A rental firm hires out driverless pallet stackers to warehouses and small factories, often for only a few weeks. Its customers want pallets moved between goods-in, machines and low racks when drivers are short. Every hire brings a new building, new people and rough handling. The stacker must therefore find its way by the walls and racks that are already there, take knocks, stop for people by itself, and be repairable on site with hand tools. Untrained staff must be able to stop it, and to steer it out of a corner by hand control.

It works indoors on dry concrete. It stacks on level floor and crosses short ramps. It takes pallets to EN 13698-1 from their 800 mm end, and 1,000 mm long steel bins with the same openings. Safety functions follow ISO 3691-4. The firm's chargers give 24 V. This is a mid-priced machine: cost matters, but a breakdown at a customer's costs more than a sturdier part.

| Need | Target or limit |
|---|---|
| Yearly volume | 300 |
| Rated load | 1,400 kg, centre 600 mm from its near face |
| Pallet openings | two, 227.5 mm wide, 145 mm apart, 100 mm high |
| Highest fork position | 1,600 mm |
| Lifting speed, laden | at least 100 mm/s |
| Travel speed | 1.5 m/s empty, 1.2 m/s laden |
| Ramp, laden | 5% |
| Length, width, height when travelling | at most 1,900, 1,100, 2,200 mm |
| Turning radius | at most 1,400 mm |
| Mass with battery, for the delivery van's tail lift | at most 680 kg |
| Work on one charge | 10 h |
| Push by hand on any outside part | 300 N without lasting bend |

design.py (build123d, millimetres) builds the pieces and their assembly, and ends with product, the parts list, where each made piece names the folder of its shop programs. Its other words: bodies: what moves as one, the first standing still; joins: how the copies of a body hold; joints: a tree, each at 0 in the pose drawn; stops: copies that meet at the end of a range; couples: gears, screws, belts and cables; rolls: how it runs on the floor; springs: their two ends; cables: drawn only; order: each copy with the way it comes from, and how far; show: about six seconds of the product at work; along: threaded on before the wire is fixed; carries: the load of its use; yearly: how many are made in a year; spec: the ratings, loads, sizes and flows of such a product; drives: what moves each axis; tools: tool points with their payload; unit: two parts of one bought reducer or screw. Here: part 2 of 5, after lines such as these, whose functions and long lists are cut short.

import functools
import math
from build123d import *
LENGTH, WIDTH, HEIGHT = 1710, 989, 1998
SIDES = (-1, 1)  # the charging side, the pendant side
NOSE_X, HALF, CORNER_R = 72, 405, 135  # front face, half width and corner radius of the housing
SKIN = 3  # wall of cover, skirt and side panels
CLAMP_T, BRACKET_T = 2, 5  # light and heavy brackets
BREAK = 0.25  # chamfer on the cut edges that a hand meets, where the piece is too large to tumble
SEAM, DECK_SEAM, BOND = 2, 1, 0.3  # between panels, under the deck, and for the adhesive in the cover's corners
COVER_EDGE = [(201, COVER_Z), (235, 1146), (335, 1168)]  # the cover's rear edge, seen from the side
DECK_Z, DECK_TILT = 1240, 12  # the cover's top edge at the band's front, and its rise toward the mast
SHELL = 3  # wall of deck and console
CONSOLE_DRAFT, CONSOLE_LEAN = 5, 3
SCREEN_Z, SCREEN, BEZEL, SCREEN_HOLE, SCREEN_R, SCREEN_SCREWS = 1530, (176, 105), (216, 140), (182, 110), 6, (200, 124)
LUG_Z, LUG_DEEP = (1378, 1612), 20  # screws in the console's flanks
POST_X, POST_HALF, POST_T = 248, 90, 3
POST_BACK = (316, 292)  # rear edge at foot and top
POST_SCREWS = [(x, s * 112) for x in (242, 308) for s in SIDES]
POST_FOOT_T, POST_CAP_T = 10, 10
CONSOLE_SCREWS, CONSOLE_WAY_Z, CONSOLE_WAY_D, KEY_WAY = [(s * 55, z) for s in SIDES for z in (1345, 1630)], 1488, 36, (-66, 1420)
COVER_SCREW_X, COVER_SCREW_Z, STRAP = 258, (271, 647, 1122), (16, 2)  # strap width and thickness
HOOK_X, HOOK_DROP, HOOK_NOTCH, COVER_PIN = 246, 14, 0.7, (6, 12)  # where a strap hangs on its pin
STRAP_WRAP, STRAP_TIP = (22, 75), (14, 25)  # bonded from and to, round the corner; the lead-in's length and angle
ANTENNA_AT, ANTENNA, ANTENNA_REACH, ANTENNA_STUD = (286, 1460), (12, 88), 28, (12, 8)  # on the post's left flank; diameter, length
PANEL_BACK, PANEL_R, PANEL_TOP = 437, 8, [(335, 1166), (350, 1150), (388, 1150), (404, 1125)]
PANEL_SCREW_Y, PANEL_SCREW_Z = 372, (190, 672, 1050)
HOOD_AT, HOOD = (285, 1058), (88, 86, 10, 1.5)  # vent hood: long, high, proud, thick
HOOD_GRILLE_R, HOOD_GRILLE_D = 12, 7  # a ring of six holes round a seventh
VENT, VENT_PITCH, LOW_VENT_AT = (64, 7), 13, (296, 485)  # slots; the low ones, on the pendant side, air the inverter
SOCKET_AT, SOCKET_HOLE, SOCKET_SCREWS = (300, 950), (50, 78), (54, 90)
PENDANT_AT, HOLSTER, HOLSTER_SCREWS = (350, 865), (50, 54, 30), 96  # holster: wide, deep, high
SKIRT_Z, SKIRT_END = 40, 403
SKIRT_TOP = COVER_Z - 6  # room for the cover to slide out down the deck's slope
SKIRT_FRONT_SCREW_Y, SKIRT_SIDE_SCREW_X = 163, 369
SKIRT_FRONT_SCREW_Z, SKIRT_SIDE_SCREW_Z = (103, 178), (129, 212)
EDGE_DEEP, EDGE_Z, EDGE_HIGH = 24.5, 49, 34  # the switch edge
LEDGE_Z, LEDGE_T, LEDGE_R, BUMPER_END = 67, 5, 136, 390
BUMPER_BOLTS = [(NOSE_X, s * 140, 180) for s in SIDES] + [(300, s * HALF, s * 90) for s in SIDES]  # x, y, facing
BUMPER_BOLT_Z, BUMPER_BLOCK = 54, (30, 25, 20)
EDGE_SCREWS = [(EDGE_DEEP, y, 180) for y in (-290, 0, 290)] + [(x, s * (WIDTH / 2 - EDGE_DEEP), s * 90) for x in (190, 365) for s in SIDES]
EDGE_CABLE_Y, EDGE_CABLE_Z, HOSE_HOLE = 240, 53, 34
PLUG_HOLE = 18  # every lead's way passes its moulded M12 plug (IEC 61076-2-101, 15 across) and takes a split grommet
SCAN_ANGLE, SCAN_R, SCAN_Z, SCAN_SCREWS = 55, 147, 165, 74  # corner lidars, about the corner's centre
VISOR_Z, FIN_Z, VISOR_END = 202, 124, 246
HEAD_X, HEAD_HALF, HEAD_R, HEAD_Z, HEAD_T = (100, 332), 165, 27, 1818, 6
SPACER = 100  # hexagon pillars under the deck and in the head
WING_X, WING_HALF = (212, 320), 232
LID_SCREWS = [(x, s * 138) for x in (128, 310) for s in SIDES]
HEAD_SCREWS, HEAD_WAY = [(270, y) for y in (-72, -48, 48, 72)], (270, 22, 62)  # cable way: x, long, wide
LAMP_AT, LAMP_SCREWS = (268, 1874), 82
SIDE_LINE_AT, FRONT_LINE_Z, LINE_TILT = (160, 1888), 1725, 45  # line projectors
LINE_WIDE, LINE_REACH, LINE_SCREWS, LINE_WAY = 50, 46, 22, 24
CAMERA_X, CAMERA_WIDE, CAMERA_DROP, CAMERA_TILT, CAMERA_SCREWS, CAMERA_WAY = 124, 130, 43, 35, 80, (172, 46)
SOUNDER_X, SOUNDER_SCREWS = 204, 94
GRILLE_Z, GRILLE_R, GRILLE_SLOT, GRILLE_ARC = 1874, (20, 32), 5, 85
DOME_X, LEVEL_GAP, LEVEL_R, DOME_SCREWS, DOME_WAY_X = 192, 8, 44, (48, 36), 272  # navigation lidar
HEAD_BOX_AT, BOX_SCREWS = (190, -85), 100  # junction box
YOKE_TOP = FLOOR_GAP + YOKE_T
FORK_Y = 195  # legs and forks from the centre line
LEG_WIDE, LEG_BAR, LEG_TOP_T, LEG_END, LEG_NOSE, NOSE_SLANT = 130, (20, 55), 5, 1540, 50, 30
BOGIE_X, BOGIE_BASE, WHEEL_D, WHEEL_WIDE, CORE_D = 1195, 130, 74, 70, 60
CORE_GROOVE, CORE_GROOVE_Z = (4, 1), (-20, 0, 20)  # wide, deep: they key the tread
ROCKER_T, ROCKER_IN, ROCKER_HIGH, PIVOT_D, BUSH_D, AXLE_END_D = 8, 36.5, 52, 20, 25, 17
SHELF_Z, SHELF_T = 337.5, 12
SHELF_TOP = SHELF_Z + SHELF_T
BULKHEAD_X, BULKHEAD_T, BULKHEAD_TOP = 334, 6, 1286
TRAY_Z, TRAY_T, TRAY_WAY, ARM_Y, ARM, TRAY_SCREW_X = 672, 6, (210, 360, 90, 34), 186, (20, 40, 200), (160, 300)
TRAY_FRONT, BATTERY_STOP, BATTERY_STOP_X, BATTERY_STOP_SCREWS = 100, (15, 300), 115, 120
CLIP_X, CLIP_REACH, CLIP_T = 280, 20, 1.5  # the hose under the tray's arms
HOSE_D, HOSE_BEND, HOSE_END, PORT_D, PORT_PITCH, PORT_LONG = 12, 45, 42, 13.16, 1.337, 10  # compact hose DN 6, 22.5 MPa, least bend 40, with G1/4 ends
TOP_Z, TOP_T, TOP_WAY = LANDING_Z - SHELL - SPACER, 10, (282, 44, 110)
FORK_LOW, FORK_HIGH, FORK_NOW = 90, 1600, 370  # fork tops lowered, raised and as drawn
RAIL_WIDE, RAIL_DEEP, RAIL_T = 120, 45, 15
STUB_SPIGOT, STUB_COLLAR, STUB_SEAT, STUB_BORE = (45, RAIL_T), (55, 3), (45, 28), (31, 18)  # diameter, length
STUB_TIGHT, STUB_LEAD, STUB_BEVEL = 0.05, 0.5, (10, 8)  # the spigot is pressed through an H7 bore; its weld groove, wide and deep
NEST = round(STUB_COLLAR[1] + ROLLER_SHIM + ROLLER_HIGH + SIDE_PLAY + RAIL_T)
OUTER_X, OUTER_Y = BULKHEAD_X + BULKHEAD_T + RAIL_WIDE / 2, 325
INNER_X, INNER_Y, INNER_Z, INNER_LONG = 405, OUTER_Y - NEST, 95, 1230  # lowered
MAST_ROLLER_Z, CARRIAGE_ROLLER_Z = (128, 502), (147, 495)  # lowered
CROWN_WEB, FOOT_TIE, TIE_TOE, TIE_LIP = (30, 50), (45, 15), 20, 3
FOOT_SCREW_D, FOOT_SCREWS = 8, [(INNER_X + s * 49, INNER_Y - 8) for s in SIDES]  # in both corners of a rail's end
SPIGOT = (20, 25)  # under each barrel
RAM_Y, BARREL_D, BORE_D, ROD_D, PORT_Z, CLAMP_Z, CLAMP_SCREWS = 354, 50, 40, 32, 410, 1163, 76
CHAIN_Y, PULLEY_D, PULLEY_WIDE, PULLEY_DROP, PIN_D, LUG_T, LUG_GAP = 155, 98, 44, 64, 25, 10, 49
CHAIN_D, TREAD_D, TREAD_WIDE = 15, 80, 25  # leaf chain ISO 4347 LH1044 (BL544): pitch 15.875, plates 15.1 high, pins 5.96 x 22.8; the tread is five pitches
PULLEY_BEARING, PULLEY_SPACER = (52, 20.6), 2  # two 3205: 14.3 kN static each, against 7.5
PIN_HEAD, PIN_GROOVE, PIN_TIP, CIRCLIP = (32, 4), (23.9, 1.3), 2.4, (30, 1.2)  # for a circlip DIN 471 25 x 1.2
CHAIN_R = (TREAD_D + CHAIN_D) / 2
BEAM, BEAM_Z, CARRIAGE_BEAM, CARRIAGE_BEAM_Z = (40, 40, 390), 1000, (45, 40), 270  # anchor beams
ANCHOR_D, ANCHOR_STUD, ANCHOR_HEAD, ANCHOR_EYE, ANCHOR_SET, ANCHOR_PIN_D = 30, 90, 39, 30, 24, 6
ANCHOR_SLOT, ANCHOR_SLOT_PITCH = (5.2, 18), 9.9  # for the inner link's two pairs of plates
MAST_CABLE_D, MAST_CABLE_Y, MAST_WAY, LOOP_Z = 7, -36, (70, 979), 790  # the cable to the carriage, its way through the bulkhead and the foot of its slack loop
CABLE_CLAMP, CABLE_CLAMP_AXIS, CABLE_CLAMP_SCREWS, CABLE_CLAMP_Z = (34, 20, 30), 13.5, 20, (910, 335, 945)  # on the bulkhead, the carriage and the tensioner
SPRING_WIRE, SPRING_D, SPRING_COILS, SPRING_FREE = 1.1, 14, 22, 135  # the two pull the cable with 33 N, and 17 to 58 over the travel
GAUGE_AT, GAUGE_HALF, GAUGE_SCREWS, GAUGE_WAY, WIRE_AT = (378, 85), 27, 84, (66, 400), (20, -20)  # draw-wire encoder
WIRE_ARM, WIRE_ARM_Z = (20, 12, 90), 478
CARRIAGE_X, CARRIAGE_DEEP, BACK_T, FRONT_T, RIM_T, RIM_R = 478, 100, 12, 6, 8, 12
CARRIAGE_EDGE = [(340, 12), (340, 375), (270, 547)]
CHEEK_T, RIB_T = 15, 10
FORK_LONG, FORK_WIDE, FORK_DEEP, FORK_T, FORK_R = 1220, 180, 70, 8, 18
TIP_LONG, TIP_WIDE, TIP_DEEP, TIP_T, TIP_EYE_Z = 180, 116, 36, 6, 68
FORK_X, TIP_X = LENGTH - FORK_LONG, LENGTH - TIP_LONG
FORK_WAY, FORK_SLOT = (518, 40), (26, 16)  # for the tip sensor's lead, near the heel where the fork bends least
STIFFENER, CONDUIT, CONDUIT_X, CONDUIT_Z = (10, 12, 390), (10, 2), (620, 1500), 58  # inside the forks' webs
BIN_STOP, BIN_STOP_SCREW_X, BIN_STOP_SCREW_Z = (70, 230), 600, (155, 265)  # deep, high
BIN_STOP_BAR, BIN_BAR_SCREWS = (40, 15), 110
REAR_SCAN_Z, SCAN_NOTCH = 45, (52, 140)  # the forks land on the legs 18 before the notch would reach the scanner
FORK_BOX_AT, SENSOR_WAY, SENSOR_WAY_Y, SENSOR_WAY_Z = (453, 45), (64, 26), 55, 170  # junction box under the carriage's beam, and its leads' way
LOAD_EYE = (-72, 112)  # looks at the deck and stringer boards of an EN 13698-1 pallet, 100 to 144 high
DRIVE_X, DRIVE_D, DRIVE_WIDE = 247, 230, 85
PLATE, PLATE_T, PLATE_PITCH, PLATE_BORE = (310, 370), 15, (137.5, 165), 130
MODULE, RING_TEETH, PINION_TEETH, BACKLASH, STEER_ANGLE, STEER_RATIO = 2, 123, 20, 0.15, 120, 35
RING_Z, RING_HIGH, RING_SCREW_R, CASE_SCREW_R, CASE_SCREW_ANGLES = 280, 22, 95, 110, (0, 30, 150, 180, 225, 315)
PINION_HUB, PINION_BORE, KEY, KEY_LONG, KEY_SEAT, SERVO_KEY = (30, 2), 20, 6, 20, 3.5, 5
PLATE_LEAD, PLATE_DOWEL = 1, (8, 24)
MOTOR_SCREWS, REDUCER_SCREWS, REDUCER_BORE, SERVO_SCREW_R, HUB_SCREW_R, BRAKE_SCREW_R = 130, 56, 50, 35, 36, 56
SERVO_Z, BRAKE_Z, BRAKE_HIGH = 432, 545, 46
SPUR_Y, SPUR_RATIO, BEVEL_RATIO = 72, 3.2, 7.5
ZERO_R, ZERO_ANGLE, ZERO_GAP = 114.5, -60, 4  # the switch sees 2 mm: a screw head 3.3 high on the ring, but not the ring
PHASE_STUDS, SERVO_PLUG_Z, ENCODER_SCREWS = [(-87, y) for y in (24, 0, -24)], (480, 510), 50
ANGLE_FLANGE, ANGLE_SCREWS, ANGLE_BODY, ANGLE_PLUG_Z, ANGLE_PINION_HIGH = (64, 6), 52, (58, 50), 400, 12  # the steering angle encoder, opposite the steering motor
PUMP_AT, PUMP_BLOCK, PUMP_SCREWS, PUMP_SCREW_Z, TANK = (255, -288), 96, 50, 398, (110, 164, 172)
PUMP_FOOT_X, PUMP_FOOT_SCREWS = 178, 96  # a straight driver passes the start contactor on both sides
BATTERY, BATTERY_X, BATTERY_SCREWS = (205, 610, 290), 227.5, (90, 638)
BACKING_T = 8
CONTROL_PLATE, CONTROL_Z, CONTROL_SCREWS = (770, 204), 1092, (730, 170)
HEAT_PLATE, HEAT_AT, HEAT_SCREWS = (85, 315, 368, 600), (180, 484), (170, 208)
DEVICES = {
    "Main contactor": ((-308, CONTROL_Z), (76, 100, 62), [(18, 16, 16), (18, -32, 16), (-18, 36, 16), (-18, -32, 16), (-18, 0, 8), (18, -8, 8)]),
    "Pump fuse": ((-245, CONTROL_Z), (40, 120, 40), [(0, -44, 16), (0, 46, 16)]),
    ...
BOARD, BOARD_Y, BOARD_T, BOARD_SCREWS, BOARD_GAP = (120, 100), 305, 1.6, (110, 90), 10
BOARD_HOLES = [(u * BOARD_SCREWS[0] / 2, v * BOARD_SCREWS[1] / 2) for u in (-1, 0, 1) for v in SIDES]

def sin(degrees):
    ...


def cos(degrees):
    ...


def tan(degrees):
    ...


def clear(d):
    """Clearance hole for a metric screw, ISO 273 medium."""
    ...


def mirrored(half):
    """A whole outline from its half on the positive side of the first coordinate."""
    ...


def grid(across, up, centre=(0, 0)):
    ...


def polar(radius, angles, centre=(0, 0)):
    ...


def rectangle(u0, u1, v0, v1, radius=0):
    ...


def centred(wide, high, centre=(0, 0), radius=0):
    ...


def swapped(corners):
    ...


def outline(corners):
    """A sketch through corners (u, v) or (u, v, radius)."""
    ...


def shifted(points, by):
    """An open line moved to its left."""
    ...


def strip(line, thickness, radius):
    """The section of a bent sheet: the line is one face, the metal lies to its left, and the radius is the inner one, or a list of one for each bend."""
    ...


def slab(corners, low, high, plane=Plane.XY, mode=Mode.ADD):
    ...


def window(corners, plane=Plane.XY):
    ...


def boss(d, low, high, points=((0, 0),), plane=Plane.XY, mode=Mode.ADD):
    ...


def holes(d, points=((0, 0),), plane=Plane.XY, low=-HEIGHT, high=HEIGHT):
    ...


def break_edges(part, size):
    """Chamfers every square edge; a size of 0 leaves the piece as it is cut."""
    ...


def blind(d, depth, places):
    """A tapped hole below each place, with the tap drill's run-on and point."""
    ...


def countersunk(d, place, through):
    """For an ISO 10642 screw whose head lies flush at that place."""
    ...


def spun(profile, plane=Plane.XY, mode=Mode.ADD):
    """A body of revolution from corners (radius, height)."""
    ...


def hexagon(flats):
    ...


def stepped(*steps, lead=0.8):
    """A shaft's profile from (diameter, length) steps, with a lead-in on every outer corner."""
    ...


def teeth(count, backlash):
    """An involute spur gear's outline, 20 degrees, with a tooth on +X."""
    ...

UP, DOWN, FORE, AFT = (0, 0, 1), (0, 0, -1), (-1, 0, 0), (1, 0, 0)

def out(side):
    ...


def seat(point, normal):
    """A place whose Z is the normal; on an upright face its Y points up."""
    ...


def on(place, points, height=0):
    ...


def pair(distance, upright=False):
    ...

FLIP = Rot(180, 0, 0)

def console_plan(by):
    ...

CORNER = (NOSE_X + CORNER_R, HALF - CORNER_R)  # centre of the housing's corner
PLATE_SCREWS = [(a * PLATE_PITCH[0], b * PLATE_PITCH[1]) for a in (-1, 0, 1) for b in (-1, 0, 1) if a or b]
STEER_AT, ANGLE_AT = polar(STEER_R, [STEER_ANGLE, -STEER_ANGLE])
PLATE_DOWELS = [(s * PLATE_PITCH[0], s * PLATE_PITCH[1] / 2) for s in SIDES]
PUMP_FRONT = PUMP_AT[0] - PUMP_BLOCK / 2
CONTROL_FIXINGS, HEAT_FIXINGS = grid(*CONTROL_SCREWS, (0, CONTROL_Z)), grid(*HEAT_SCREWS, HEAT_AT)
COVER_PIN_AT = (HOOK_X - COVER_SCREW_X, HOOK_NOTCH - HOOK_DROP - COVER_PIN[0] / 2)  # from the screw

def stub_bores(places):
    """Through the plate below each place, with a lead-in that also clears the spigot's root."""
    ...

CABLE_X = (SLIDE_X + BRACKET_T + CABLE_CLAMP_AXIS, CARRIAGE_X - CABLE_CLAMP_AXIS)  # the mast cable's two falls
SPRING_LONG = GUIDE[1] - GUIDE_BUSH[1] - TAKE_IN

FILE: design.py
def make_tensioner_spring():
    with BuildPart() as spring:
        boss(SPRING_D, 0, SPRING_LONG)
        holes(SPRING_D - 2 * SPRING_WIRE)
    return spring.part


TIE_X, TIE_HALF = INNER_X + RAIL_WIDE / 2 - FOOT_TIE[0] / 2, INNER_Y + TIE_LIP


def make_foot_tie():
    """Closes the inner rails under the carriage. A foot under each rail's whole web holds it against the rollers' twist; those faces stay bare of coat."""
    half = FOOT_TIE[0] / 2
    toe = half - RAIL_WIDE
    foot = [(INNER_Y - RAIL_DEEP, -half, 15), (TIE_HALF - TIE_TOE, toe, 8), (TIE_HALF, toe, 8), (TIE_HALF, half, 8)]
    with BuildPart() as tie:
        slab(swapped(mirrored(foot)), -FOOT_TIE[1] / 2, FOOT_TIE[1] / 2)
        for place in [Pos(x - TIE_X, s * y, -FOOT_TIE[1] / 2) for x, y in FOOT_SCREWS for s in SIDES]:
            countersunk(FOOT_SCREW_D, place * FLIP, FOOT_TIE[1])
    return tie.part


STUB_R = (STUB_SPIGOT[0] + STUB_TIGHT) / 2
STUB = [(0, 0), (STUB_R - STUB_BEVEL[0], 0), (STUB_R, STUB_BEVEL[1]), *stepped((2 * STUB_R, STUB_SPIGOT[1]), STUB_COLLAR, (STUB_SEAT[0] + 0.03, STUB_SEAT[1]))[3:]]


def make_stub_axle():
    """Hollow, for the carrier of the bearing's thrust roller. It is pressed in to its collar and welded from the plate's far side, so no bead lies near shim or roller.
    The weld fills the spigot's bevel, and in the rails it is ground flush, so that the carriage's thrust rollers find a whole web."""
    with BuildPart() as stub:
        spun(STUB)
        holes(STUB_BORE[0], low=STUB[-1][1] - STUB_BORE[1])
    return stub.part


def make_pulley_lug():
    with BuildPart() as lug:
        slab([(-30, PULLEY_DROP), (-30, -30, 26), (30, -30, 26), (30, PULLEY_DROP)], -LUG_T / 2, LUG_T / 2)
        holes(PIN_D)
    return lug.part


def seats_profile(outside, wide, bearing, shoulder):
    """A hub's section with a seat for a bearing (outer diameter, width) at each end; outside runs from the lower face to the upper."""
    half, r, deep = wide / 2, bearing[0] / 2 - 0.005, wide / 2 - bearing[1]
    mouth = [(r + 0.6, half), (r, half - 0.6), (r, deep), (shoulder / 2, deep)]
    return [*outside, *mouth, *[(a, -z) for a, z in mouth[::-1]]]


PULLEY_RIM = [(TREAD_D / 2, TREAD_WIDE / 2), (PULLEY_D / 2, TREAD_WIDE / 2 + 4), (PULLEY_D / 2, PULLEY_WIDE / 2 - 1), (PULLEY_D / 2 - 1, PULLEY_WIDE / 2)]
PULLEY = seats_profile([(r, -z) for r, z in PULLEY_RIM[::-1]] + PULLEY_RIM, PULLEY_WIDE, PULLEY_BEARING, 45)
PIN_GRIP = LUG_GAP + 2 * LUG_T + 0.3
PIN_GROOVE_Z, PIN_FLAT = PIN_HEAD[1] + PIN_GRIP, PULLEY_DROP - CROWN_WEB[1] - 0.3
PULLEY_PIN = stepped(PIN_HEAD, (PIN_D - 0.02, PIN_GRIP + PIN_GROOVE[1] + PIN_TIP), lead=1)


def make_chain_pulley():
    with BuildPart() as pulley:
        spun(PULLEY)
    return pulley.part


def make_pulley_pin():
    """The flat on its head lies under the crown's web, so that it can't turn."""
    with BuildPart() as pin:
        spun(PULLEY_PIN)
        spun(rectangle(PIN_GROOVE[0] / 2, PIN_D, PIN_GROOVE_Z, PIN_GROOVE_Z + PIN_GROOVE[1]), mode=Mode.SUBTRACT)
        window(rectangle(-PIN_D, PIN_D, PIN_FLAT, PIN_D))
    return pin.part


ANCHOR = stepped((16, ANCHOR_STUD), (ANCHOR_D, ANCHOR_HEAD), lead=1.4)


def make_chain_anchor():
    """An M16 stud with a clevis for the leaf chain."""
    top = ANCHOR_STUD + ANCHOR_HEAD
    with BuildPart() as anchor:
        spun(ANCHOR)
        for centre in pair(ANCHOR_SLOT_PITCH, True):
            slab(centred(2 * ANCHOR_D, ANCHOR_SLOT[0], centre), top - ANCHOR_SLOT[1], top, mode=Mode.SUBTRACT)
        holes(ANCHOR_PIN_D, [(0, ANCHOR_STUD + ANCHOR_EYE)], Plane.XZ)
    return anchor.part


def make_barrel_clamp():
    """A saddle that keeps the cylinder from buckling; 1 of play all round lets the barrel follow its rod."""
    half = BARREL_D / 2 + 1
    deep, bow = RAM_Y - OUTER_Y + half, half - 3
    with BuildPart() as clamp:
        extrude(strip([(-48, 0), (-half, 0), (-half, deep), (half, deep), (half, 0), (48, 0)], CLAMP_T, [CLAMP_T, bow, bow, CLAMP_T]), 12, both=True)
        holes(clear(6), pair(CLAMP_SCREWS), Plane.XZ)
    return clamp.part


# ======== Carriage and forks: one weldment ========
CARRIAGE_LINE = mirrored(CARRIAGE_EDGE)
CARRIAGE_FACE = CARRIAGE_X + CARRIAGE_DEEP
CHEEK_Y = INNER_Y - NEST - CHEEK_T
CHEEK_STUB_SEATS = [Pos(INNER_X, z, CHEEK_T) for z in CARRIAGE_ROLLER_Z]
FORK_BOX_SEAT = Pos(*FORK_BOX_AT, CARRIAGE_BEAM_Z) * Rot(0, 0, 90) * FLIP
BIN_BAR_FIXINGS = [(s * FORK_Y + u, z) for s in SIDES for z in BIN_STOP_SCREW_Z for u, _ in pair(BIN_BAR_SCREWS)]
WIRE_X, WIRE_Y = GAUGE_AT[0] + WIRE_AT[0], GAUGE_AT[1] + WIRE_AT[1]


def carriage_plan(notch):
    """A plate inside the rim, with a notch for each fork or leg and one for the rear lidar."""
    floor, inner = CARRIAGE_EDGE[0][1], shifted(CARRIAGE_LINE, RIM_T + 0.05)
    half, top, radius = notch
    foot = [(*SCAN_NOTCH, 10), (SCAN_NOTCH[0], floor), (FORK_Y - half, floor), (FORK_Y - half, top, radius), (FORK_Y + half, top, radius), (FORK_Y + half, floor)]
    return mirrored([*foot, inner[0], (*inner[1], RIM_R), (*inner[2], RIM_R)])


def make_carriage_back(broken=BREAK):
    with BuildPart() as plate:
        slab(carriage_plan((LEG_WIDE / 2 + 6, FORK_LOW - FORK_T, 6)), 0, BACK_T)
        window(rectangle(-150, 150, 360, 465, 25))
        window(centred(*SENSOR_WAY, (SENSOR_WAY_Y, SENSOR_WAY_Z), 12))  # sensor leads
        break_edges(plate.part, broken)
        holes(5, [(MAST_CABLE_Y + u, CABLE_CLAMP_Z[1]) for u, _ in pair(CABLE_CLAMP_SCREWS)])
    return plate.part


def make_carriage_front(broken=BREAK):
    with BuildPart() as plate:
        slab(carriage_plan((FORK_WIDE / 2 + 0.1, FORK_LOW, FORK_R + FORK_T)), 0, FRONT_T)
        break_edges(plate.part, broken)
        holes(12, [LOAD_EYE])  # M12 x 1 load sensor
        holes(6, BIN_BAR_FIXINGS)
    return plate.part


def make_carriage_rim(broken=BREAK):
    with BuildPart() as rim:
        extrude(strip(CARRIAGE_LINE, RIM_T, RIM_R), CARRIAGE_DEEP)
        break_edges(rim.part, broken)
    return rim.part


def make_carriage_rib():
    with BuildPart() as rib:
        slab(rectangle(FORK_X, CARRIAGE_X + CARRIAGE_DEEP - FRONT_T, FORK_LOW, 500, 4), 0, RIB_T)
    return rib.part


def make_roller_cheek():
    low, high = CARRIAGE_ROLLER_Z
    with BuildPart() as cheek:
        slab([(CARRIAGE_X, low - 42), (CARRIAGE_X, high + 42), (INNER_X - 38, high + 42, 30), (INNER_X - 38, low - 42, 30)], 0, CHEEK_T)
        stub_bores(CHEEK_STUB_SEATS)
    return cheek.part


def make_carriage_beam():
    middle = CARRIAGE_X - CARRIAGE_BEAM[0] / 2
    with BuildPart() as beam:
        slab(centred(CARRIAGE_BEAM[0], 2 * CHEEK_Y), -CARRIAGE_BEAM[1] / 2, CARRIAGE_BEAM[1] / 2)
        holes(clear(16), [(INNER_X + CHAIN_R - middle, s * CHAIN_Y) for s in SIDES])
        holes(PLUG_HOLE, [(CABLE_X[1] - middle, MAST_CABLE_Y)])
        blind(5, 10, [Pos(FORK_BOX_AT[0] - middle, FORK_BOX_AT[1] + u, -CARRIAGE_BEAM[1] / 2) * FLIP for u, _ in pair(BOX_SCREWS)])
    return beam.part


def make_wire_arm():
    """Takes the height encoder's wire to the carriage."""
    with BuildPart() as arm:
        slab(centred(*WIRE_ARM[:2]), -WIRE_ARM[2], 0, Plane.YZ)
        holes(5, [(WIRE_X - CARRIAGE_X, 0)])
    return arm.part


def make_bin_stop():
    """Sets a 1,000 long bin with its middle 30 short of the load centre; for 1,200 pallets it is unscrewed, and so are its two bars, which leaves the carriage's face flat."""
    deep, high = BIN_STOP
    with BuildPart() as stop:
        extrude(strip(u_line(deep, -FORK_WIDE / 2, 0), SKIN, SKIN), high - SKIN)
        holes(clear(6), [(BIN_STOP_SCREW_X - CARRIAGE_FACE, z - FORK_LOW) for z in BIN_STOP_SCREW_Z], Plane.XZ)
    return stop.part


def make_bin_stop_lid():
    half = FORK_WIDE / 2
    with BuildPart() as lid:
        slab([(0, -half), (BIN_STOP[0], -half, 2 * SKIN), (BIN_STOP[0], half, 2 * SKIN), (0, half)], 0, SKIN)
    return lid.part


BIN_BAR_HALF = FORK_WIDE / 2 - SKIN - 0.1


def make_bin_stop_bar():
    with BuildPart() as bar:
        slab(centred(*BIN_STOP_BAR), -BIN_BAR_HALF, BIN_BAR_HALF, Plane.XZ)
        blind(6, 12, [seat((BIN_STOP_SCREW_X - CARRIAGE_FACE - BIN_STOP_BAR[0] / 2, s * BIN_BAR_HALF, 0), out(s)) for s in SIDES])
        holes(clear(6), pair(BIN_BAR_SCREWS), Plane.YZ)
    return bar.part


def make_fork(broken=BREAK):
    half = FORK_WIDE / 2
    with BuildPart() as fork:
        extrude(Plane.YZ * strip([(half, -FORK_DEEP), (half, 0), (-half, 0), (-half, -FORK_DEEP)], FORK_T, FORK_R), FORK_LONG - TIP_LONG)
        window(centred(*FORK_SLOT, (FORK_WAY[0] - FORK_X, FORK_WAY[1] - FORK_LOW), 5), Plane.XZ)  # for the tip sensor's lead
        break_edges(fork.part, broken)
    return fork.part


def make_fork_stiffener():
    """Doubles a web's lower edge where the fork leaves the carriage."""
    with BuildPart() as bar:
        slab(centred(*STIFFENER[:2]), 0, STIFFENER[2], Plane.YZ)
    return bar.part


CONDUIT_HALF = (CONDUIT_X[1] - CONDUIT_X[0]) / 2


def make_fork_conduit():
    """An angle that forms a trough with the fork's web: the tip sensor's lead is laid in from the side, plugs and all, and stays off the leg."""
    wide, wall = CONDUIT
    with BuildPart() as trough:
        slab([(0, 0), (wide, 0), (wide, wall), (wall, wall), (wall, wide), (0, wide)], -CONDUIT_HALF, CONDUIT_HALF, Plane.YZ)
    return trough.part


TIP_LINE = [(0, -FORK_WIDE / 2), (TIP_LONG, -TIP_WIDE / 2), (TIP_LONG, TIP_WIDE / 2), (0, FORK_WIDE / 2)]


def make_tip_plate():
    with BuildPart() as tip:
        slab([TIP_LINE[0], (*TIP_LINE[1], RIM_R + TIP_T), (*TIP_LINE[2], RIM_R + TIP_T), TIP_LINE[3]], 0, FORK_T)
    return tip.part


def make_tip_rim():
    skew = TIP_T * sin(math.degrees(math.atan2(FORK_WIDE - TIP_WIDE, 2 * TIP_LONG)))
    line = [(skew, TIP_LINE[0][1] + 0.2), *TIP_LINE[1:3], (skew, TIP_LINE[3][1] - 0.2)]
    with BuildPart() as rim:
        extrude(strip(line, TIP_T, RIM_R), FORK_T - FORK_DEEP)
        window([(-5, FORK_T - FORK_DEEP - 1), (TIP_LONG - 30, FORK_T - TIP_DEEP), (TIP_LONG + 5, FORK_T - TIP_DEEP), (TIP_LONG + 5, -FORK_DEEP - 5), (-5, -FORK_DEEP - 5)], Plane.XZ)
        holes(12, [(0, TIP_EYE_Z - FORK_LOW + FORK_T)], Plane.YZ)  # M12 x 1 tip sensor
    return rim.part


# ======== Load wheels ========
BUSH = [(PIVOT_D / 2, 0.4), (PIVOT_D / 2 + 0.4, 0), (BUSH_D / 2 - 0.4, 0), (BUSH_D / 2 + 0.025, 0.8), (BUSH_D / 2 + 0.025, ROCKER_T - 0.4), (BUSH_D / 2 - 0.4, ROCKER_T), (PIVOT_D / 2 + 0.4, ROCKER_T), (PIVOT_D / 2, ROCKER_T - 0.4)]
AXLE_STEPS = [(AXLE_END_D + 0.03, ROCKER_T), (20.01, ROCKER_IN - WHEEL_WIDE / 2 + 14)]
AXLE = stepped(*AXLE_STEPS, (25, WHEEL_WIDE - 28), *AXLE_STEPS[::-1], lead=0.5)
CORE = seats_profile([(CORE_D / 2 - 0.5, -WHEEL_WIDE / 2), (CORE_D / 2, 0.5 - WHEEL_WIDE / 2), (CORE_D / 2, WHEEL_WIDE / 2 - 0.5), (CORE_D / 2 - 0.5, WHEEL_WIDE / 2)], WHEEL_WIDE, (47, 14), 40)  # two 6204
BOGIE_PIN = stepped((28, 4), (PIVOT_D - 0.08, LEG_WIDE))  # the bushes close by 0.04 when pressed in


def make_rocker():
    with BuildPart() as rocker:
        with BuildSketch():
            SlotCenterToCenter(BOGIE_BASE, ROCKER_HIGH)
        extrude(amount=ROCKER_T)
        holes(BUSH_D)
        holes(AXLE_END_D, pair(BOGIE_BASE))
    return rocker.part


def make_rocker_bush():
    with BuildPart() as bush:
        spun(BUSH)
    return bush.part


def make_wheel_axle():
    with BuildPart() as axle:
        spun(AXLE)
    return axle.part


def core_grooves(mode):
    wide, deep = CORE_GROOVE
    for z in CORE_GROOVE_Z:
        spun(rectangle(CORE_D / 2 - deep, CORE_D / 2 + deep, z - wide / 2, z + wide / 2), mode=mode)


def make_wheel_core():
    with BuildPart() as core:
        spun(CORE)
        core_grooves(Mode.SUBTRACT)
    return core.part


def make_load_tyre():
    """Polyurethane of 95 Shore A, moulded on the blasted and primed core."""
    half = WHEEL_WIDE / 2 - 1
    with BuildPart() as tyre:
        spun([(CORE_D / 2, -half), (WHEEL_D / 2, 1 - half, 3), (WHEEL_D / 2, half - 1, 3), (CORE_D / 2, half)])
        core_grooves(Mode.ADD)
    return tyre.part


def make_bogie_pin():
    with BuildPart() as pin:
        spun(BOGIE_PIN)
        blind(8, 16, [Pos(0, 0, BOGIE_PIN[-1][1])])
    return pin.part


# ======== Steering and power, made here ========
RING_SCREWS = polar(RING_SCREW_R, [a + b for a in range(0, 360, 90) for b in (-15, 15)])
ZERO_AT = polar(ZERO_R, [ZERO_ANGLE])[0]


def make_drive_plate():
    with BuildPart() as plate:
        slab(centred(*PLATE, radius=8), -PLATE_T, 0)
        holes(PLATE_BORE)
        holes(REDUCER_BORE, [STEER_AT, ANGLE_AT])
        chamfer([e for e in plate.edges().filter_by(GeomType.CIRCLE) if e.radius > REDUCER_BORE / 2 - 1], PLATE_LEAD)
        holes(PLATE_DOWEL[0], PLATE_DOWELS)
        holes(12, [*PLATE_SCREWS, ZERO_AT])
        holes(clear(10), RING_SCREWS)
        holes(10, grid(MOTOR_SCREWS, MOTOR_SCREWS))
        holes(6, grid(REDUCER_SCREWS, REDUCER_SCREWS, STEER_AT))
        holes(5, grid(ANGLE_SCREWS, ANGLE_SCREWS, ANGLE_AT))
    return plate.part


PINION_TOP = RING_HIGH + PINION_HUB[1]
PINION_BLANK = [(PINION_BORE / 2, 0.5), (PINION_BORE / 2 + 0.5, 0), (MODULE * (PINION_TEETH / 2 + 1), 0), (MODULE * (PINION_TEETH / 2 + 1), RING_HIGH), (PINION_HUB[0] / 2, RING_HIGH),
                (PINION_HUB[0] / 2, PINION_TOP - 0.5), (PINION_HUB[0] / 2 - 0.5, PINION_TOP), (PINION_BORE / 2 + 0.5, PINION_TOP), (PINION_BORE / 2, PINION_TOP - 0.5)]
KEYWAY_TO = PINION_BORE / 2 + 2.8  # DIN 6885, 6 x 6


def make_steering_pinion():
    with BuildPart() as pinion:
        extrude(teeth(PINION_TEETH, BACKLASH), PINION_TOP)
        spun(PINION_BLANK, mode=Mode.INTERSECT)
        window(rectangle(0, KEYWAY_TO, -KEY / 2, KEY / 2))
    return pinion.part


def make_pump_bracket():
    with BuildPart() as bracket:
        extrude(Plane.XZ * strip([(PUMP_FOOT_X - PUMP_FRONT - 16, 0), (0, 0), (0, PUMP_SCREW_Z - SHELF_TOP + 20)], BRACKET_T, BRACKET_T), PUMP_FOOT_SCREWS / 2 + 16, both=True)
        holes(clear(10), [(PUMP_FOOT_X - PUMP_FRONT, u) for u, _ in pair(PUMP_FOOT_SCREWS)])
        holes(clear(10), [(u, PUMP_SCREW_Z - SHELF_TOP) for u, _ in pair(PUMP_SCREWS)], Plane.YZ)
    return bracket.part


BATTERY_FEET = grid(*BATTERY_SCREWS, (BATTERY_X, 0))
BATTERY_STOP_FEET = [(BATTERY_STOP_X, u) for u, _ in pair(BATTERY_STOP_SCREWS)]
TRAY_SCREWS = [(x, s * ARM_Y) for x in TRAY_SCREW_X for s in SIDES]


def make_battery_tray():
    with BuildPart() as tray:
        slab(swapped(mirrored([(310, TRAY_FRONT, 10), (390, 170, 10), (390, BULKHEAD_X - 1, 3)])), 0, TRAY_T)
        for s in SIDES:
            window(centred(*TRAY_WAY[2:], (TRAY_WAY[0], s * TRAY_WAY[1]), 12))
        holes(6, BATTERY_FEET + BATTERY_STOP_FEET)
        for at in TRAY_SCREWS:
            countersunk(6, Pos(*at, TRAY_T), TRAY_T)
    return tray.part


def make_battery_stop():
    """Keeps the unscrewed battery on its tray until a trolley stands level with it."""
    side, long = BATTERY_STOP
    with BuildPart() as stop:
        slab(centred(side, long), -side / 2, side / 2)
        holes(clear(6), pair(BATTERY_STOP_SCREWS, True))
    return stop.part


def device_screws(name):
    (y, z), (wide, high, _), _ = DEVICES[name]
    return [(y + u, z + s * (high / 2 + 8)) for s in SIDES for u in ([0] if wide < 100 else [20 - wide / 2, wide / 2 - 20])]


HEAT_DEVICES = ["Traction inverter", "Steering drive", "Steering fuse"]
CONTROL_DEVICES = [name for name in DEVICES if name not in HEAT_DEVICES]
BOARD_FIXINGS = [(BOARD_Y + u, CONTROL_Z + v) for u, v in BOARD_HOLES]

def make_control_plate():
    with BuildPart() as plate:
        slab(centred(*CONTROL_PLATE, (0, CONTROL_Z), 6), 0, BACKING_T)
        holes(clear(6), CONTROL_FIXINGS)
        holes(5, [at for name in CONTROL_DEVICES for at in device_screws(name)])
        holes(3, BOARD_FIXINGS)
    return plate.part


def make_heat_plate():
    with BuildPart() as plate:
        slab(rectangle(*HEAT_PLATE, 6), 0, BACKING_T)
        holes(clear(6), HEAT_FIXINGS)
        holes(5, [at for name in HEAT_DEVICES for at in device_screws(name)])
    return plate.part


def make_output_board():
    with BuildPart() as board:
        slab(centred(*BOARD), 0, BOARD_T)
        holes(3.2, BOARD_HOLES)
    return board.part


# ======== Side panels, skirt and bumper ========
def vents(centre, count):
    for k in range(count):
        window(centred(*VENT, (centre[0], centre[1] + VENT_PITCH * (k - (count - 1) / 2)), 3), Plane.XZ)


def side_panel(side):
    """The part that both side panels share."""
    line = [(CORNER[0] - 20, side * HALF), (PANEL_BACK, side * HALF), (PANEL_BACK, side * (OUTER_Y + 1))]
    front = shifted(COVER_EDGE, -SEAM)
    edge = [(front[0][0], SKIRT_TOP + SEAM), (*front[1], 6), *PANEL_TOP, (PANEL_BACK + 5, PANEL_TOP[-1][1]), (PANEL_BACK + 5, YOKE_TOP + 1), (SKIRT_END + SEAM, YOKE_TOP + 1), (SKIRT_END + SEAM, SKIRT_TOP + SEAM, 2)]
    with BuildPart() as panel:
        extrude(strip(line[::-side], SKIN, PANEL_R), PANEL_TOP[0][1] + 5)
        slab(edge, -WIDTH, WIDTH, Plane.XZ, Mode.INTERSECT)
        holes(clear(6), [(COVER_SCREW_X, z) for z in COVER_SCREW_Z], Plane.XZ)
        holes(clear(6), [(side * PANEL_SCREW_Y, z) for z in PANEL_SCREW_Z], Plane.YZ)
        vents(HOOD_AT, 5)  # under the hood
    return panel.part


def make_left_panel(broken=BREAK):
    with BuildPart() as panel:
        add(side_panel(-1))
        window(centred(*SOCKET_HOLE, SOCKET_AT, 6), Plane.XZ)
        break_edges(panel.part, broken)
        holes(clear(4), grid(*SOCKET_SCREWS, SOCKET_AT), Plane.XZ)
    return panel.part


def make_right_panel(broken=BREAK):
    with BuildPart() as panel:
        add(side_panel(1))
        vents(LOW_VENT_AT, 9)
        break_edges(panel.part, broken)
        holes(clear(5), [(PENDANT_AT[0] + u, PENDANT_AT[1] - HOLSTER[2] / 2) for u, _ in pair(HOLSTER_SCREWS)], Plane.XZ)
    return panel.part


def make_vent_hood():
    long, high, proud, thick = HOOD
    with BuildPart() as hood:
        extrude(Plane.YZ * strip([(high / 2, 0), (high / 2, proud), (-high / 2, proud), (-high / 2, 0)], thick, thick), long / 2, both=True)
        holes(HOOD_GRILLE_D, [(0, 0), *polar(HOOD_GRILLE_R, range(0, 360, 60))])
    return hood.part


def make_holster():
    wide, deep, high = HOLSTER
    reach = HOLSTER_SCREWS / 2 + 9
    with BuildPart() as holster:
        extrude(Plane.XZ * strip([(-reach, 0), (-wide / 2, 0), (-wide / 2, deep), (wide / 2, deep), (wide / 2, 0), (reach, 0)], CLAMP_T, CLAMP_T), high / 2, both=True)
        holes(clear(5), pair(HOLSTER_SCREWS))
    return holster.part


def make_cover_strap():
    """Bonded in the cover's corner. Its cranked tip finds the lug's inner face, and its sloping edge rides up the pin and drops on it."""
    radius, (first, last), (long, crank) = CORNER_R - SKIN, STRAP_WRAP, STRAP_TIP
    screw, hook, reach = COVER_SCREW_X - CORNER[0], HOOK_X - CORNER[0], radius * tan((last - first) / 2)
    leaves = Vector(-radius * sin(first), radius * cos(first) - radius)
    heading, bend = Vector(cos(first), sin(first)), Vector(screw + 13, -BULKHEAD_T)
    knees = [leaves + heading * ((-BULKHEAD_T - leaves.Y) / sin(first)), leaves - heading * reach]
    line = [bend + Vector(cos(crank), -sin(crank)) * long, bend, *knees, knees[1] - Vector(cos(last), sin(last)) * (reach + 0.5)]
    end = bend.X + long
    edge = [(STRAP[0] / 2, -CORNER_R), (STRAP[0] / 2, hook - 30), (HOOK_DROP, hook - 8), (HOOK_DROP, hook), (HOOK_DROP - (end - hook) * tan(DECK_TILT), end)]
    with BuildPart() as strap:
        extrude(strip([(p.X, p.Y) for p in line], STRAP[1], [STRAP[1], STRAP[1], radius - STRAP[1]]), HOOK_DROP + 1, both=True)
        slab(swapped(mirrored(edge)), -WIDTH, WIDTH, Plane.XZ, Mode.INTERSECT)
        holes(clear(6), [(screw, 0)], Plane.XZ)
        holes(COVER_PIN[0], [(hook, s * COVER_PIN_AT[1]) for s in SIDES], Plane.XZ)
    return strap.part


def u_line(front, half, end):
    return [(end, half), (front, half), (front, -half), (end, -half)]


def facing(x, y, angle, z):
    return seat((x, y, z), (cos(angle), sin(angle), 0))


def scan_seat(side, radius=SCAN_R):
    return facing(CORNER[0] - radius * cos(SCAN_ANGLE), side * (CORNER[1] + radius * sin(SCAN_ANGLE)), side * (180 - SCAN_ANGLE), SCAN_Z)


SKIRT_SEATS = [seat((NOSE_X, s * SKIRT_FRONT_SCREW_Y, z), FORE) for s in SIDES for z in SKIRT_FRONT_SCREW_Z] + [seat((SKIRT_SIDE_SCREW_X, s * HALF, z), out(s)) for s in SIDES for z in SKIRT_SIDE_SCREW_Z]
SKIRT_WAYS = [seat((NOSE_X, EDGE_CABLE_Y, EDGE_CABLE_Z), FORE), *[scan_seat(s, CORNER_R) for s in SIDES]]
BUMPER_SEATS = [facing(*bolt, BUMPER_BOLT_Z) for bolt in BUMPER_BOLTS]
EDGE_SEATS = [facing(*screw, EDGE_Z) for screw in EDGE_SCREWS]
BUMPER_LINE = u_line(EDGE_DEEP, WIDTH / 2 - EDGE_DEEP, BUMPER_END)


def pierce(d, places):
    with Locations(*places):
        Cylinder(d / 2, 5 * SKIN, mode=Mode.SUBTRACT)


def make_skirt(broken=BREAK):
    with BuildPart() as skirt:
        extrude(Plane.XY.offset(SKIRT_Z) * strip(u_line(NOSE_X, HALF, SKIRT_END), SKIN, CORNER_R - SKIN), SKIRT_TOP - SKIRT_Z)
        break_edges(skirt.part, broken)
        pierce(clear(8), SKIRT_SEATS + BUMPER_SEATS)
        pierce(PLUG_HOLE, SKIRT_WAYS)
    return skirt.part


def round_corner(points):
    """An outline from (along the skirt, out from the corner's centre) about a corner lidar, closed along the skirt."""
    at = [(-r * cos(SCAN_ANGLE) + w * sin(SCAN_ANGLE), r * sin(SCAN_ANGLE) + w * cos(SCAN_ANGLE), radius) for w, r, radius in points]
    end, gap = VISOR_END - CORNER[0], CORNER_R + 0.2
    return [(end, gap), (end, gap + 4), *at, (-gap - 4, -6), (-gap, -6), (-gap, gap, gap)]


def make_visor():
    with BuildPart() as visor:
        slab(round_corner([(62, 158, 30), (36, 208, 10), (-36, 208, 10), (-66, 152, 30)]), 0, SKIN)
    return visor.part


def make_guard_fin():
    with BuildPart() as fin:
        slab(round_corner([(52, 152, 10), (-58, 152, 10)]), 0, SKIN)
    return fin.part


def make_lidar_plate():
    with BuildPart() as plate:
        slab(rectangle(-46, 46, FIN_Z + SKIN - SCAN_Z, VISOR_Z - SCAN_Z), -BRACKET_T, 0)
        holes(5, pair(SCAN_SCREWS))
        holes(PLUG_HOLE)
    return plate.part


def make_bumper_ledge(broken=BREAK):
    outer, inner = BUMPER_LINE, u_line(NOSE_X - 0.2, HALF + 0.2, BUMPER_END)[::-1]
    with BuildPart() as ledge:
        slab([(*p, r) for p, r in zip(outer + inner, (6, LEDGE_R, LEDGE_R, 6, 0, CORNER_R, CORNER_R, 0))], 0, LEDGE_T)
        break_edges(ledge.part, broken)
    return ledge.part


def make_bumper_rim(broken=BREAK):
    low = EDGE_Z - EDGE_HIGH / 2
    with BuildPart() as rim:
        extrude(Plane.XY.offset(low) * strip(BUMPER_LINE, SKIN, LEDGE_R - SKIN), LEDGE_Z - low)
        break_edges(rim.part, broken)
        pierce(clear(5), EDGE_SEATS)
        pierce(PLUG_HOLE, [seat((EDGE_DEEP, EDGE_CABLE_Y, EDGE_CABLE_Z), FORE)])
    return rim.part


def make_bumper_block():
    with BuildPart() as block:
        slab(centred(*BUMPER_BLOCK[:2]), -BUMPER_BLOCK[2] / 2, BUMPER_BLOCK[2] / 2)
        holes(8, [(0, BUMPER_BOLT_Z - LEDGE_Z + BUMPER_BLOCK[1] / 2)])
    return block.part


# ======== Post, console frame and head ========
POST_Z = TOP_Z + POST_FOOT_T
POST_HIGH = HEAD_Z - POST_Z
POST_LEAN = math.degrees(math.atan2(POST_BACK[0] - POST_BACK[1], POST_HIGH))


def make_post(broken=BREAK):
    with BuildPart() as post:
        extrude(strip(u_line(POST_X, POST_HALF, POST_BACK[0] + 5), POST_T, POST_T), POST_HIGH)
        slab([(0, 0), (POST_BACK[0], 0), (POST_BACK[1], POST_HIGH), (0, POST_HIGH)], -WIDTH, WIDTH, Plane.XZ, Mode.INTERSECT)
        break_edges(post.part, broken)
        front = Plane.YZ.shift_origin((0, 0, -POST_Z))
        holes(clear(6), CONSOLE_SCREWS, front)
        holes(CONSOLE_WAY_D, [(0, CONSOLE_WAY_Z)], front)
        holes(clear(5), [(u, FRONT_LINE_Z) for u, _ in pair(LINE_SCREWS)], front)
        holes(PLUG_HOLE, [(0, FRONT_LINE_Z + LINE_WAY), KEY_WAY], front)
        holes(ANTENNA_STUD[0], [(ANTENNA_AT[0], ANTENNA_AT[1] - POST_Z)], Plane.XZ, low=0)
    return post.part


def make_post_back():
    with BuildPart() as back:
        slab(rectangle(POST_T - POST_HALF, POST_HALF - POST_T, 0.2, POST_HIGH), -POST_T, 0)
    return back.part


def make_post_foot():
    with BuildPart() as foot:
        slab(rectangle(222, 328, -130, 130, 8), 0, POST_FOOT_T)
        window(centred(*TOP_WAY[1:], (TOP_WAY[0], 0), 12))
        holes(clear(10), POST_SCREWS)
    return foot.part


def make_post_cap():
    inner = POST_HALF - POST_T - 0.2
    with BuildPart() as cap:
        slab(rectangle(POST_X + POST_T, POST_BACK[1] - POST_T - 0.2, -inner, inner, 4), -POST_CAP_T, 0)
        window(centred(*HEAD_WAY[1:], (HEAD_WAY[0], 0), 8))
        holes(6, HEAD_SCREWS)
    return cap.part


def make_console_back(broken=BREAK):
    with BuildPart() as back:
        slab(console_plan(0), -POST_T, 0)
        break_edges(back.part, broken)
        holes(clear(6), CONSOLE_SCREWS)
        holes(CONSOLE_WAY_D, [(0, CONSOLE_WAY_Z)])
        holes(PLUG_HOLE, [(-KEY_WAY[0], KEY_WAY[1])])
    return back.part


def make_console_lug():
    inner = -SHELL - 0.05
    heel = (-LUG_DEEP - inner * tan(CONSOLE_DRAFT), inner)
    with BuildPart() as lug:
        extrude(Plane.XZ * strip([(11, inner), heel, (heel[0] + 26 * sin(CONSOLE_DRAFT), inner - 26 * cos(CONSOLE_DRAFT))], POST_T, POST_T), 12, both=True)
        holes(clear(5), low=2 * inner - 1)
    return lug.part


HEAD_PLAN = [(HEAD_X[1], HEAD_HALF), (HEAD_X[0], HEAD_HALF, HEAD_R), (HEAD_X[0], -HEAD_HALF, HEAD_R), (HEAD_X[1], -HEAD_HALF)]
LEVEL_SCREWS = polar(LEVEL_R, (-62, 62, 180))
HEAD_BOX_SEAT = Pos(*HEAD_BOX_AT, HEAD_Z + HEAD_T)


def make_head_floor(broken=BREAK):
    with BuildPart() as floor:
        slab(HEAD_PLAN, 0, HEAD_T)
        window(centred(*HEAD_WAY[1:], (HEAD_WAY[0], 0), 8))
        break_edges(floor.part, broken)
        holes(clear(6), HEAD_SCREWS)
        holes(6, LID_SCREWS)
        holes(5, [(CAMERA_X, u) for u, _ in pair(CAMERA_SCREWS)] + [(HEAD_BOX_AT[0] + u, HEAD_BOX_AT[1]) for u, _ in pair(BOX_SCREWS)])
        holes(4, [(SOUNDER_X, u) for u, _ in pair(SOUNDER_SCREWS)])
        holes(PLUG_HOLE, [CAMERA_WAY, (SOUNDER_X, 0)])
    return floor.part


def make_head_wall(broken=BREAK):
    with BuildPart() as wall:
        extrude(strip(u_line(HEAD_X[0], HEAD_HALF, HEAD_X[1]), SKIN, HEAD_R - SKIN), SPACER)
        with BuildSketch(seat((HEAD_X[0], 0, GRILLE_Z - HEAD_Z - HEAD_T), FORE)):
            for ring, radius in enumerate(GRILLE_R):
                for angle in range(60 * ring, 360, 120):
                    SlotArc(Edge.make_circle(radius, start_angle=angle, end_angle=angle + GRILLE_ARC), GRILLE_SLOT)
        extrude(amount=-SKIN, mode=Mode.SUBTRACT)
        break_edges(wall.part, broken)
        flank = Plane.XZ.shift_origin((0, 0, -HEAD_Z - HEAD_T))
        holes(clear(4), grid(LAMP_SCREWS, LAMP_SCREWS, LAMP_AT), flank)
        holes(clear(5), [(SIDE_LINE_AT[0] + u, SIDE_LINE_AT[1]) for u, _ in pair(LINE_SCREWS)], flank)
        holes(PLUG_HOLE, [LAMP_AT, (SIDE_LINE_AT[0], SIDE_LINE_AT[1] + LINE_WAY)], flank)
    return wall.part


def make_head_back(broken=BREAK):
    with BuildPart() as back:
        slab(rectangle(SKIN - HEAD_HALF, HEAD_HALF - SKIN, 0, SPACER), 0, SKIN)
        break_edges(back.part, broken)
    return back.part


def make_head_lid(broken=BREAK):
    flank = [(HEAD_HALF, HEAD_X[0], HEAD_R), (HEAD_HALF, WING_X[0] - 16, 6), (WING_HALF, WING_X[0], 12), (WING_HALF, WING_X[1], 8), (HEAD_HALF, HEAD_X[1], 6)]
    with BuildPart() as lid:
        slab(swapped(mirrored(flank)), 0, HEAD_T)
        break_edges(lid.part, broken)
        holes(clear(6), LID_SCREWS)
        holes(5, [(DOME_X + x, y) for x, y in LEVEL_SCREWS])
        holes(PLUG_HOLE, [(DOME_WAY_X, 0)])
    return lid.part


def make_levelling_plate():
    with BuildPart() as plate:
        boss(2 * LEVEL_R + 18, 0, HEAD_T)
        holes(clear(5), LEVEL_SCREWS)
        holes(clear(3), grid(*DOME_SCREWS))
    return plate.part


def swivel(wide, reach, high, screws):
    """A U between whose arms a sensor is clamped at its angle."""
    half, end = wide / 2 + SKIN, reach + high / 2
    with BuildPart() as bracket:
        extrude(Plane.XZ * strip([(-half, end), (-half, 0), (half, 0), (half, end)], SKIN, SKIN), high / 2, both=True)
        slab([(-high / 2, -1), (high / 2, -1), (high / 2, end, high / 2 - 2), (-high / 2, end, high / 2 - 2)], -wide, wide, Plane.YZ, Mode.INTERSECT)
        holes(clear(5), pair(screws))
        holes(clear(5), [(0, reach)], Plane.YZ)
    return bracket.part


def make_projector_bracket():
    return swivel(LINE_WIDE, LINE_REACH, 26, LINE_SCREWS)


def make_camera_bracket():
    return swivel(CAMERA_WIDE, CAMERA_DROP, 40, CAMERA_SCREWS)


# ======== Bought parts, to their catalogue sizes ========
PITCH = {3: 0.5, 4: 0.7, 5: 0.8, 6: 1, 8: 1.25, 10: 1.5, 12: 1.75, 16: 2}
HEADS = {  # across the head, across the key
    "ISO4762": {3: (5.5, 2.5), 4: (7, 3), 5: (8.5, 4), 6: (10, 5), 8: (13, 6), 10: (16, 8), 12: (18, 10)},
    "ISO7380": {3: (5.7, 2), 4: (7.6, 2.5), 5: (9.5, 3), 6: (10.5, 4), 8: (14, 5), 10: (17.5, 6)},
    "ISO10642": {6: (13.44, 4), 8: (17.92, 5), 10: (22.4, 6)},
}


@functools.cache
def make_screw(standard, d, long):
    head, key = HEADS[standard][d]
    r, shank = head / 2, [(0, -long), (d / 2 - 0.6, -long), (d / 2, 0.6 - long)]
    top, rest = {
        "ISO4762": (d, [(d / 2, 0), (r, 0), (r, 0.9 * d), (r - 0.1 * d, d)]),
        "ISO7380": (0.55 * d, [(d / 2, 0), (r, 0), (r, 0.08 * d), (0.75 * r, 0.55 * d - 0.14 * d, 0.8 * d), (0.4 * r + 0.1 * d, 0.55 * d)]),
        "ISO10642": (0, [(d / 2, d / 2 - r), (r, 0)]),
    }[standard]
    with BuildPart() as screw:
        spun([*shank, *rest, (0, top)])
        slab(hexagon(key), top - 0.42 * d, top, mode=Mode.SUBTRACT)
    return screw.part


@functools.cache
def make_ring(bore, outside, wide, lead=0):
    """Washers, sleeves and bearing rings."""
    a, b = bore / 2, outside / 2
    with BuildPart() as ring:
        spun([(a, lead), (a + lead, 0), (b - lead, 0), (b, lead), (b, wide - lead), (b - lead, wide), (a + lead, wide), (a, wide - lead)] if lead else rectangle(a, b, 0, wide))
    return ring.part


@functools.cache
def make_nut(d, flats, high):
    with BuildPart() as nut:
        slab(hexagon(flats), 0, high)
        spun([(d / 2, 0), (flats * 0.6, 0), (flats * 0.6, high - flats * 0.06), (flats / 2, high), (d / 2, high)], mode=Mode.INTERSECT)
    return nut.part


@functools.cache
def make_pillar(d, flats, long, stud):
    with BuildPart() as pillar:
        slab(hexagon(flats), 0, long)
        boss(d, -stud, 0)
        holes(d, low=long - 2 * d)
    return pillar.part


WELD_NUTS = {4: (7, 3.5), 5: (9, 4.2), 6: (10, 5)}  # DIN 928: across the flats, high


@functools.cache
def make_weld_nut(d):
    flats, high = WELD_NUTS[d]
    with BuildPart() as nut:
        slab(centred(flats, flats), 0, high)
        holes(d)
    return nut.part


ANCHOR_PIN_END = -ANCHOR_D - 9.5


def make_shoulder_screw():
    """ISO 7379, 6 x 30 with an M5 end."""
    r, end = ANCHOR_PIN_D / 2 - 0.015, ANCHOR_PIN_END
    with BuildPart() as screw:
        spun([(0, end), (2, end), (2.5, end + 0.5), (2.5, -ANCHOR_D), (r, -ANCHOR_D), (r, 0), (5, 0), (5, 4), (4.5, 4.5), (0, 4.5)])
        slab(hexagon(3), 2, 4.5, mode=Mode.SUBTRACT)
    return screw.part


def make_dowel(d, long):
    with BuildPart() as dowel:
        spun(stepped((d, long), lead=d / 10))
    return dowel.part


def make_circlip():
    with BuildPart() as clip:
        boss(CIRCLIP[0], 0, CIRCLIP[1])
        slab(rectangle(-6, 6, -CIRCLIP[0] / 2 - 2, 0, 2), 0, CIRCLIP[1])
        holes(PIN_GROOVE[0])
        holes(2, [(s * 3.4, -CIRCLIP[0] / 2) for s in SIDES])
        window(rectangle(-1, 1, -CIRCLIP[0], 0))
    return clip.part


def make_lock_nut(d):
    flats, body, high = {4: (7, 3.2, 5), 5: (8, 4.7, 6.2), 6: (10, 5.2, 7)}[d]  # ISO 10511
    with BuildPart() as nut:
        add(make_nut(d, flats, body))
        spun([(d / 2, body), (0.47 * flats, body), (0.4 * flats, high), (d / 2, high)])
    return nut.part


def make_wire_stud():
    with BuildPart() as stud:
        slab(hexagon(8), 0, 5)
        spun([(0, -8), (2.5, -8), (2.5, 5), (2, 16), (0, 16)])
    return stud.part


def make_hose_clip():
    """DIN 3016, about its screw; Z points away from the face that it lies on."""
    centre = [(CLIP_REACH, HOSE_D / 2 + CLIP_T)]
    with BuildPart() as clip:
        slab(rectangle(-7, CLIP_REACH, -6, 6), 0, CLIP_T)
        boss(HOSE_D + 2 * CLIP_T - 0.2, -6, 6, centre, Plane.XZ)
        holes(HOSE_D, centre, Plane.XZ)
        holes(clear(6))
    return clip.part


def make_key():
    with BuildPart() as key:
        slab(centred(KEY, KEY), 0, KEY_LONG)
    return key.part


def box(x, y, z, radius=0, mode=Mode.ADD):
    slab(rectangle(*x, *y, radius), *z, mode=mode)


HUB_FACE = seat((0, -26, DRIVE_D / 2), out(-1))
BRAKE_TOP = BRAKE_Z + BRAKE_HIGH
HUB_HOLES, BRAKE_HOLES = polar(HUB_SCREW_R, range(0, 360, 60)), polar(BRAKE_SCREW_R, (30, 150, 270))
SERVO_HOLES, CASE_HOLES = polar(SERVO_SCREW_R, range(45, 360, 90)), polar(CASE_SCREW_R, CASE_SCREW_ANGLES)
PINION_Z = RING_Z + 1
PUMP_FACE = seat((-PUMP_BLOCK / 2, 0, PUMP_SCREW_Z), FORE)
# Tapped holes in bought units: diameter, depth, places
TAPS = {
    "Slewing ring inner": (10, 18, on(Pos(0, 0, SHELF_Z - PLATE_T), RING_SCREWS)),
    "Slewing ring gear": (8, 16, [Pos(x, y, RING_Z) * FLIP for x, y in CASE_HOLES]),
    "Wheel hub": (10, 14, on(HUB_FACE, HUB_HOLES)),
    "Traction motor": (6, 12, on(Pos(0, 0, BRAKE_Z), BRAKE_HOLES)),
    "Brake": (4, 9, on(Pos(0, 0, BRAKE_TOP), pair(ENCODER_SCREWS))),
    "Steering reducer": (5, 11, on(Rot(0, 0, 45) * Pos(0, 0, SERVO_Z), SERVO_HOLES)),
    "Reducer output": (8, 16, [Pos(0, 0, PINION_Z + 0.3) * FLIP]),
    "Cylinder barrel": (10, 20, [Pos(0, 0, -SPIGOT[1]) * FLIP]),
    "Cylinder rod": (10, 20, [Pos()]),
    "Valve block": (10, 18, on(PUMP_FACE, pair(PUMP_SCREWS))),
    "Switch edge": (5, 10, [place * FLIP for place in EDGE_SEATS]),
    "Screen": (4, 6.5, [Pos(u, v) * FLIP for u, v in grid(*SCREEN_SCREWS)]),
    "Projector": (5, 9, [seat((s * LINE_WIDE / 2, 0, 0), (s, 0, 0)) for s in SIDES]),
    "Camera": (5, 9, [seat((s * CAMERA_WIDE / 2, 0, 0), (s, 0, 0)) for s in SIDES]),
    "Navigation lidar": (3, 7, [Pos(u, v) * FLIP for u, v in grid(*DOME_SCREWS)]),
}


def tap(name):
    d, depth, places = TAPS[name]
    with Locations(*[place * Pos(0, 0, -depth / 2) for place in places]):
        Cylinder(d / 2, depth, mode=Mode.SUBTRACT)


# ---- Drive unit, about the steering axis ----
WHEEL_PLANE = Plane((0, 0, DRIVE_D / 2), x_dir=(1, 0, 0), z_dir=(0, 1, 0))
SPUR_Z = (244, 261)


def make_slewing_ring_inner():
    top, race = SHELF_Z - PLATE_T, RING_Z + RING_HIGH / 2
    with BuildPart() as ring:
        spun([(55, RING_Z + 4), (99.9, RING_Z + 4), (99.9, race - 3), (103, race), (99.9, race + 3), (99.9, RING_Z + 24), (107, RING_Z + 24), (107, top), (PLATE_BORE / 2 - 0.05, top), (PLATE_BORE / 2 - 0.05, top + 4), (PLATE_BORE / 2 - 1, top + 5), (55, top + 5)])
        tap("Slewing ring inner")
    return ring.part


def make_slewing_ring_gear():
    race = RING_Z + RING_HIGH / 2
    with BuildPart() as ring:
        extrude(Plane.XY.offset(RING_Z) * teeth(RING_TEETH, BACKLASH), RING_HIGH, dir=UP)
        spun([(0, RING_Z), (100, RING_Z), (100, race - 3.1), (103.1, race), (100, race + 3.1), (100, RING_Z + RING_HIGH), (0, RING_Z + RING_HIGH)], mode=Mode.SUBTRACT)
        tap("Slewing ring gear")
        holes(6, [ZERO_AT], low=RING_Z + RING_HIGH - 10)
    return ring.part


def make_gear_case():
    with BuildPart() as case:
        spun([(0, 268), (118, 268), (118, RING_Z), (99.95, RING_Z), (99.95, RING_Z + 3), (35, RING_Z + 3), (35, 296), (0, 296)])
        boss(122, 236, 268, [(0, SPUR_Y)])
        slab([(-22, -34, 26), (22, -34, 26), (59, 58), (-59, 58)], 236, 268)
        loft([Plane.XY.offset(z) * outline(rectangle(-half, half, 47, back, 12)) for z, half, back in ((125, 38, 102), (237, 50, 112))])
        spun([(0, -10), (42, -10), (46, 46), (78, 46), (78, 92, 10), (44, 106), (0, 106)], WHEEL_PLANE)
        slab(hexagon(14), 105, 111, WHEEL_PLANE)  # oil plug
        holes(30.1, low=SPUR_Z[1])
        holes(36, low=SPUR_Z[0] - 0.1, high=SPUR_Z[1] + 0.1)
        holes(111, [(0, SPUR_Y)], low=SPUR_Z[0] - 0.1, high=SPUR_Z[1] + 0.1)
        holes(25.1, [(0, SPUR_Y)], low=156, high=SPUR_Z[0])
        holes(40.1, plane=WHEEL_PLANE, low=-11, high=88)
        holes(137, plane=WHEEL_PLANE, low=52.9, high=62.1)
        holes(clear(8), CASE_HOLES, low=268)
    return case.part


def make_input_pinion():
    with BuildPart() as pinion:
        boss(34, *SPUR_Z)
        boss(30, SPUR_Z[1], 300)
        slab(hexagon(16), 272, 300, mode=Mode.SUBTRACT)  # the motor's splines
    return pinion.part


def make_bevel_shaft():
    with BuildPart() as shaft:
        spun([(0, 160), (7, 160), (9, 185), (12.5, 185), (12.5, SPUR_Z[0]), (54.5, SPUR_Z[0]), (54.5, SPUR_Z[1]), (0, SPUR_Z[1])])
    return shaft.part


def make_wheel_hub():
    with BuildPart() as hub:
        spun([(0, -40), (24, -40), (24.97, -39), (24.97, -26), (50, -26), (50, -12), (20, -12), (20, 53), (67.5, 53), (67.5, 62), (20, 62), (20, 87), (0, 87)], WHEEL_PLANE)
        tap("Wheel hub")
    return hub.part


def make_wheel_centre():
    half = DRIVE_WIDE / 2
    with BuildPart() as centre:
        spun([(25, -38), (78, -38), (83, -half), (95, -half), (95, half), (85, half), (82, -26, 8), (25, -26)], WHEEL_PLANE)
        holes(clear(10), HUB_HOLES, WHEEL_PLANE)
    return centre.part


def make_drive_tyre():
    half = DRIVE_WIDE / 2
    with BuildPart() as tyre:
        spun([(95, -half), (DRIVE_D / 2, 2 - half, 5), (DRIVE_D / 2, half - 2, 5), (95, half)], WHEEL_PLANE)
    return tyre.part
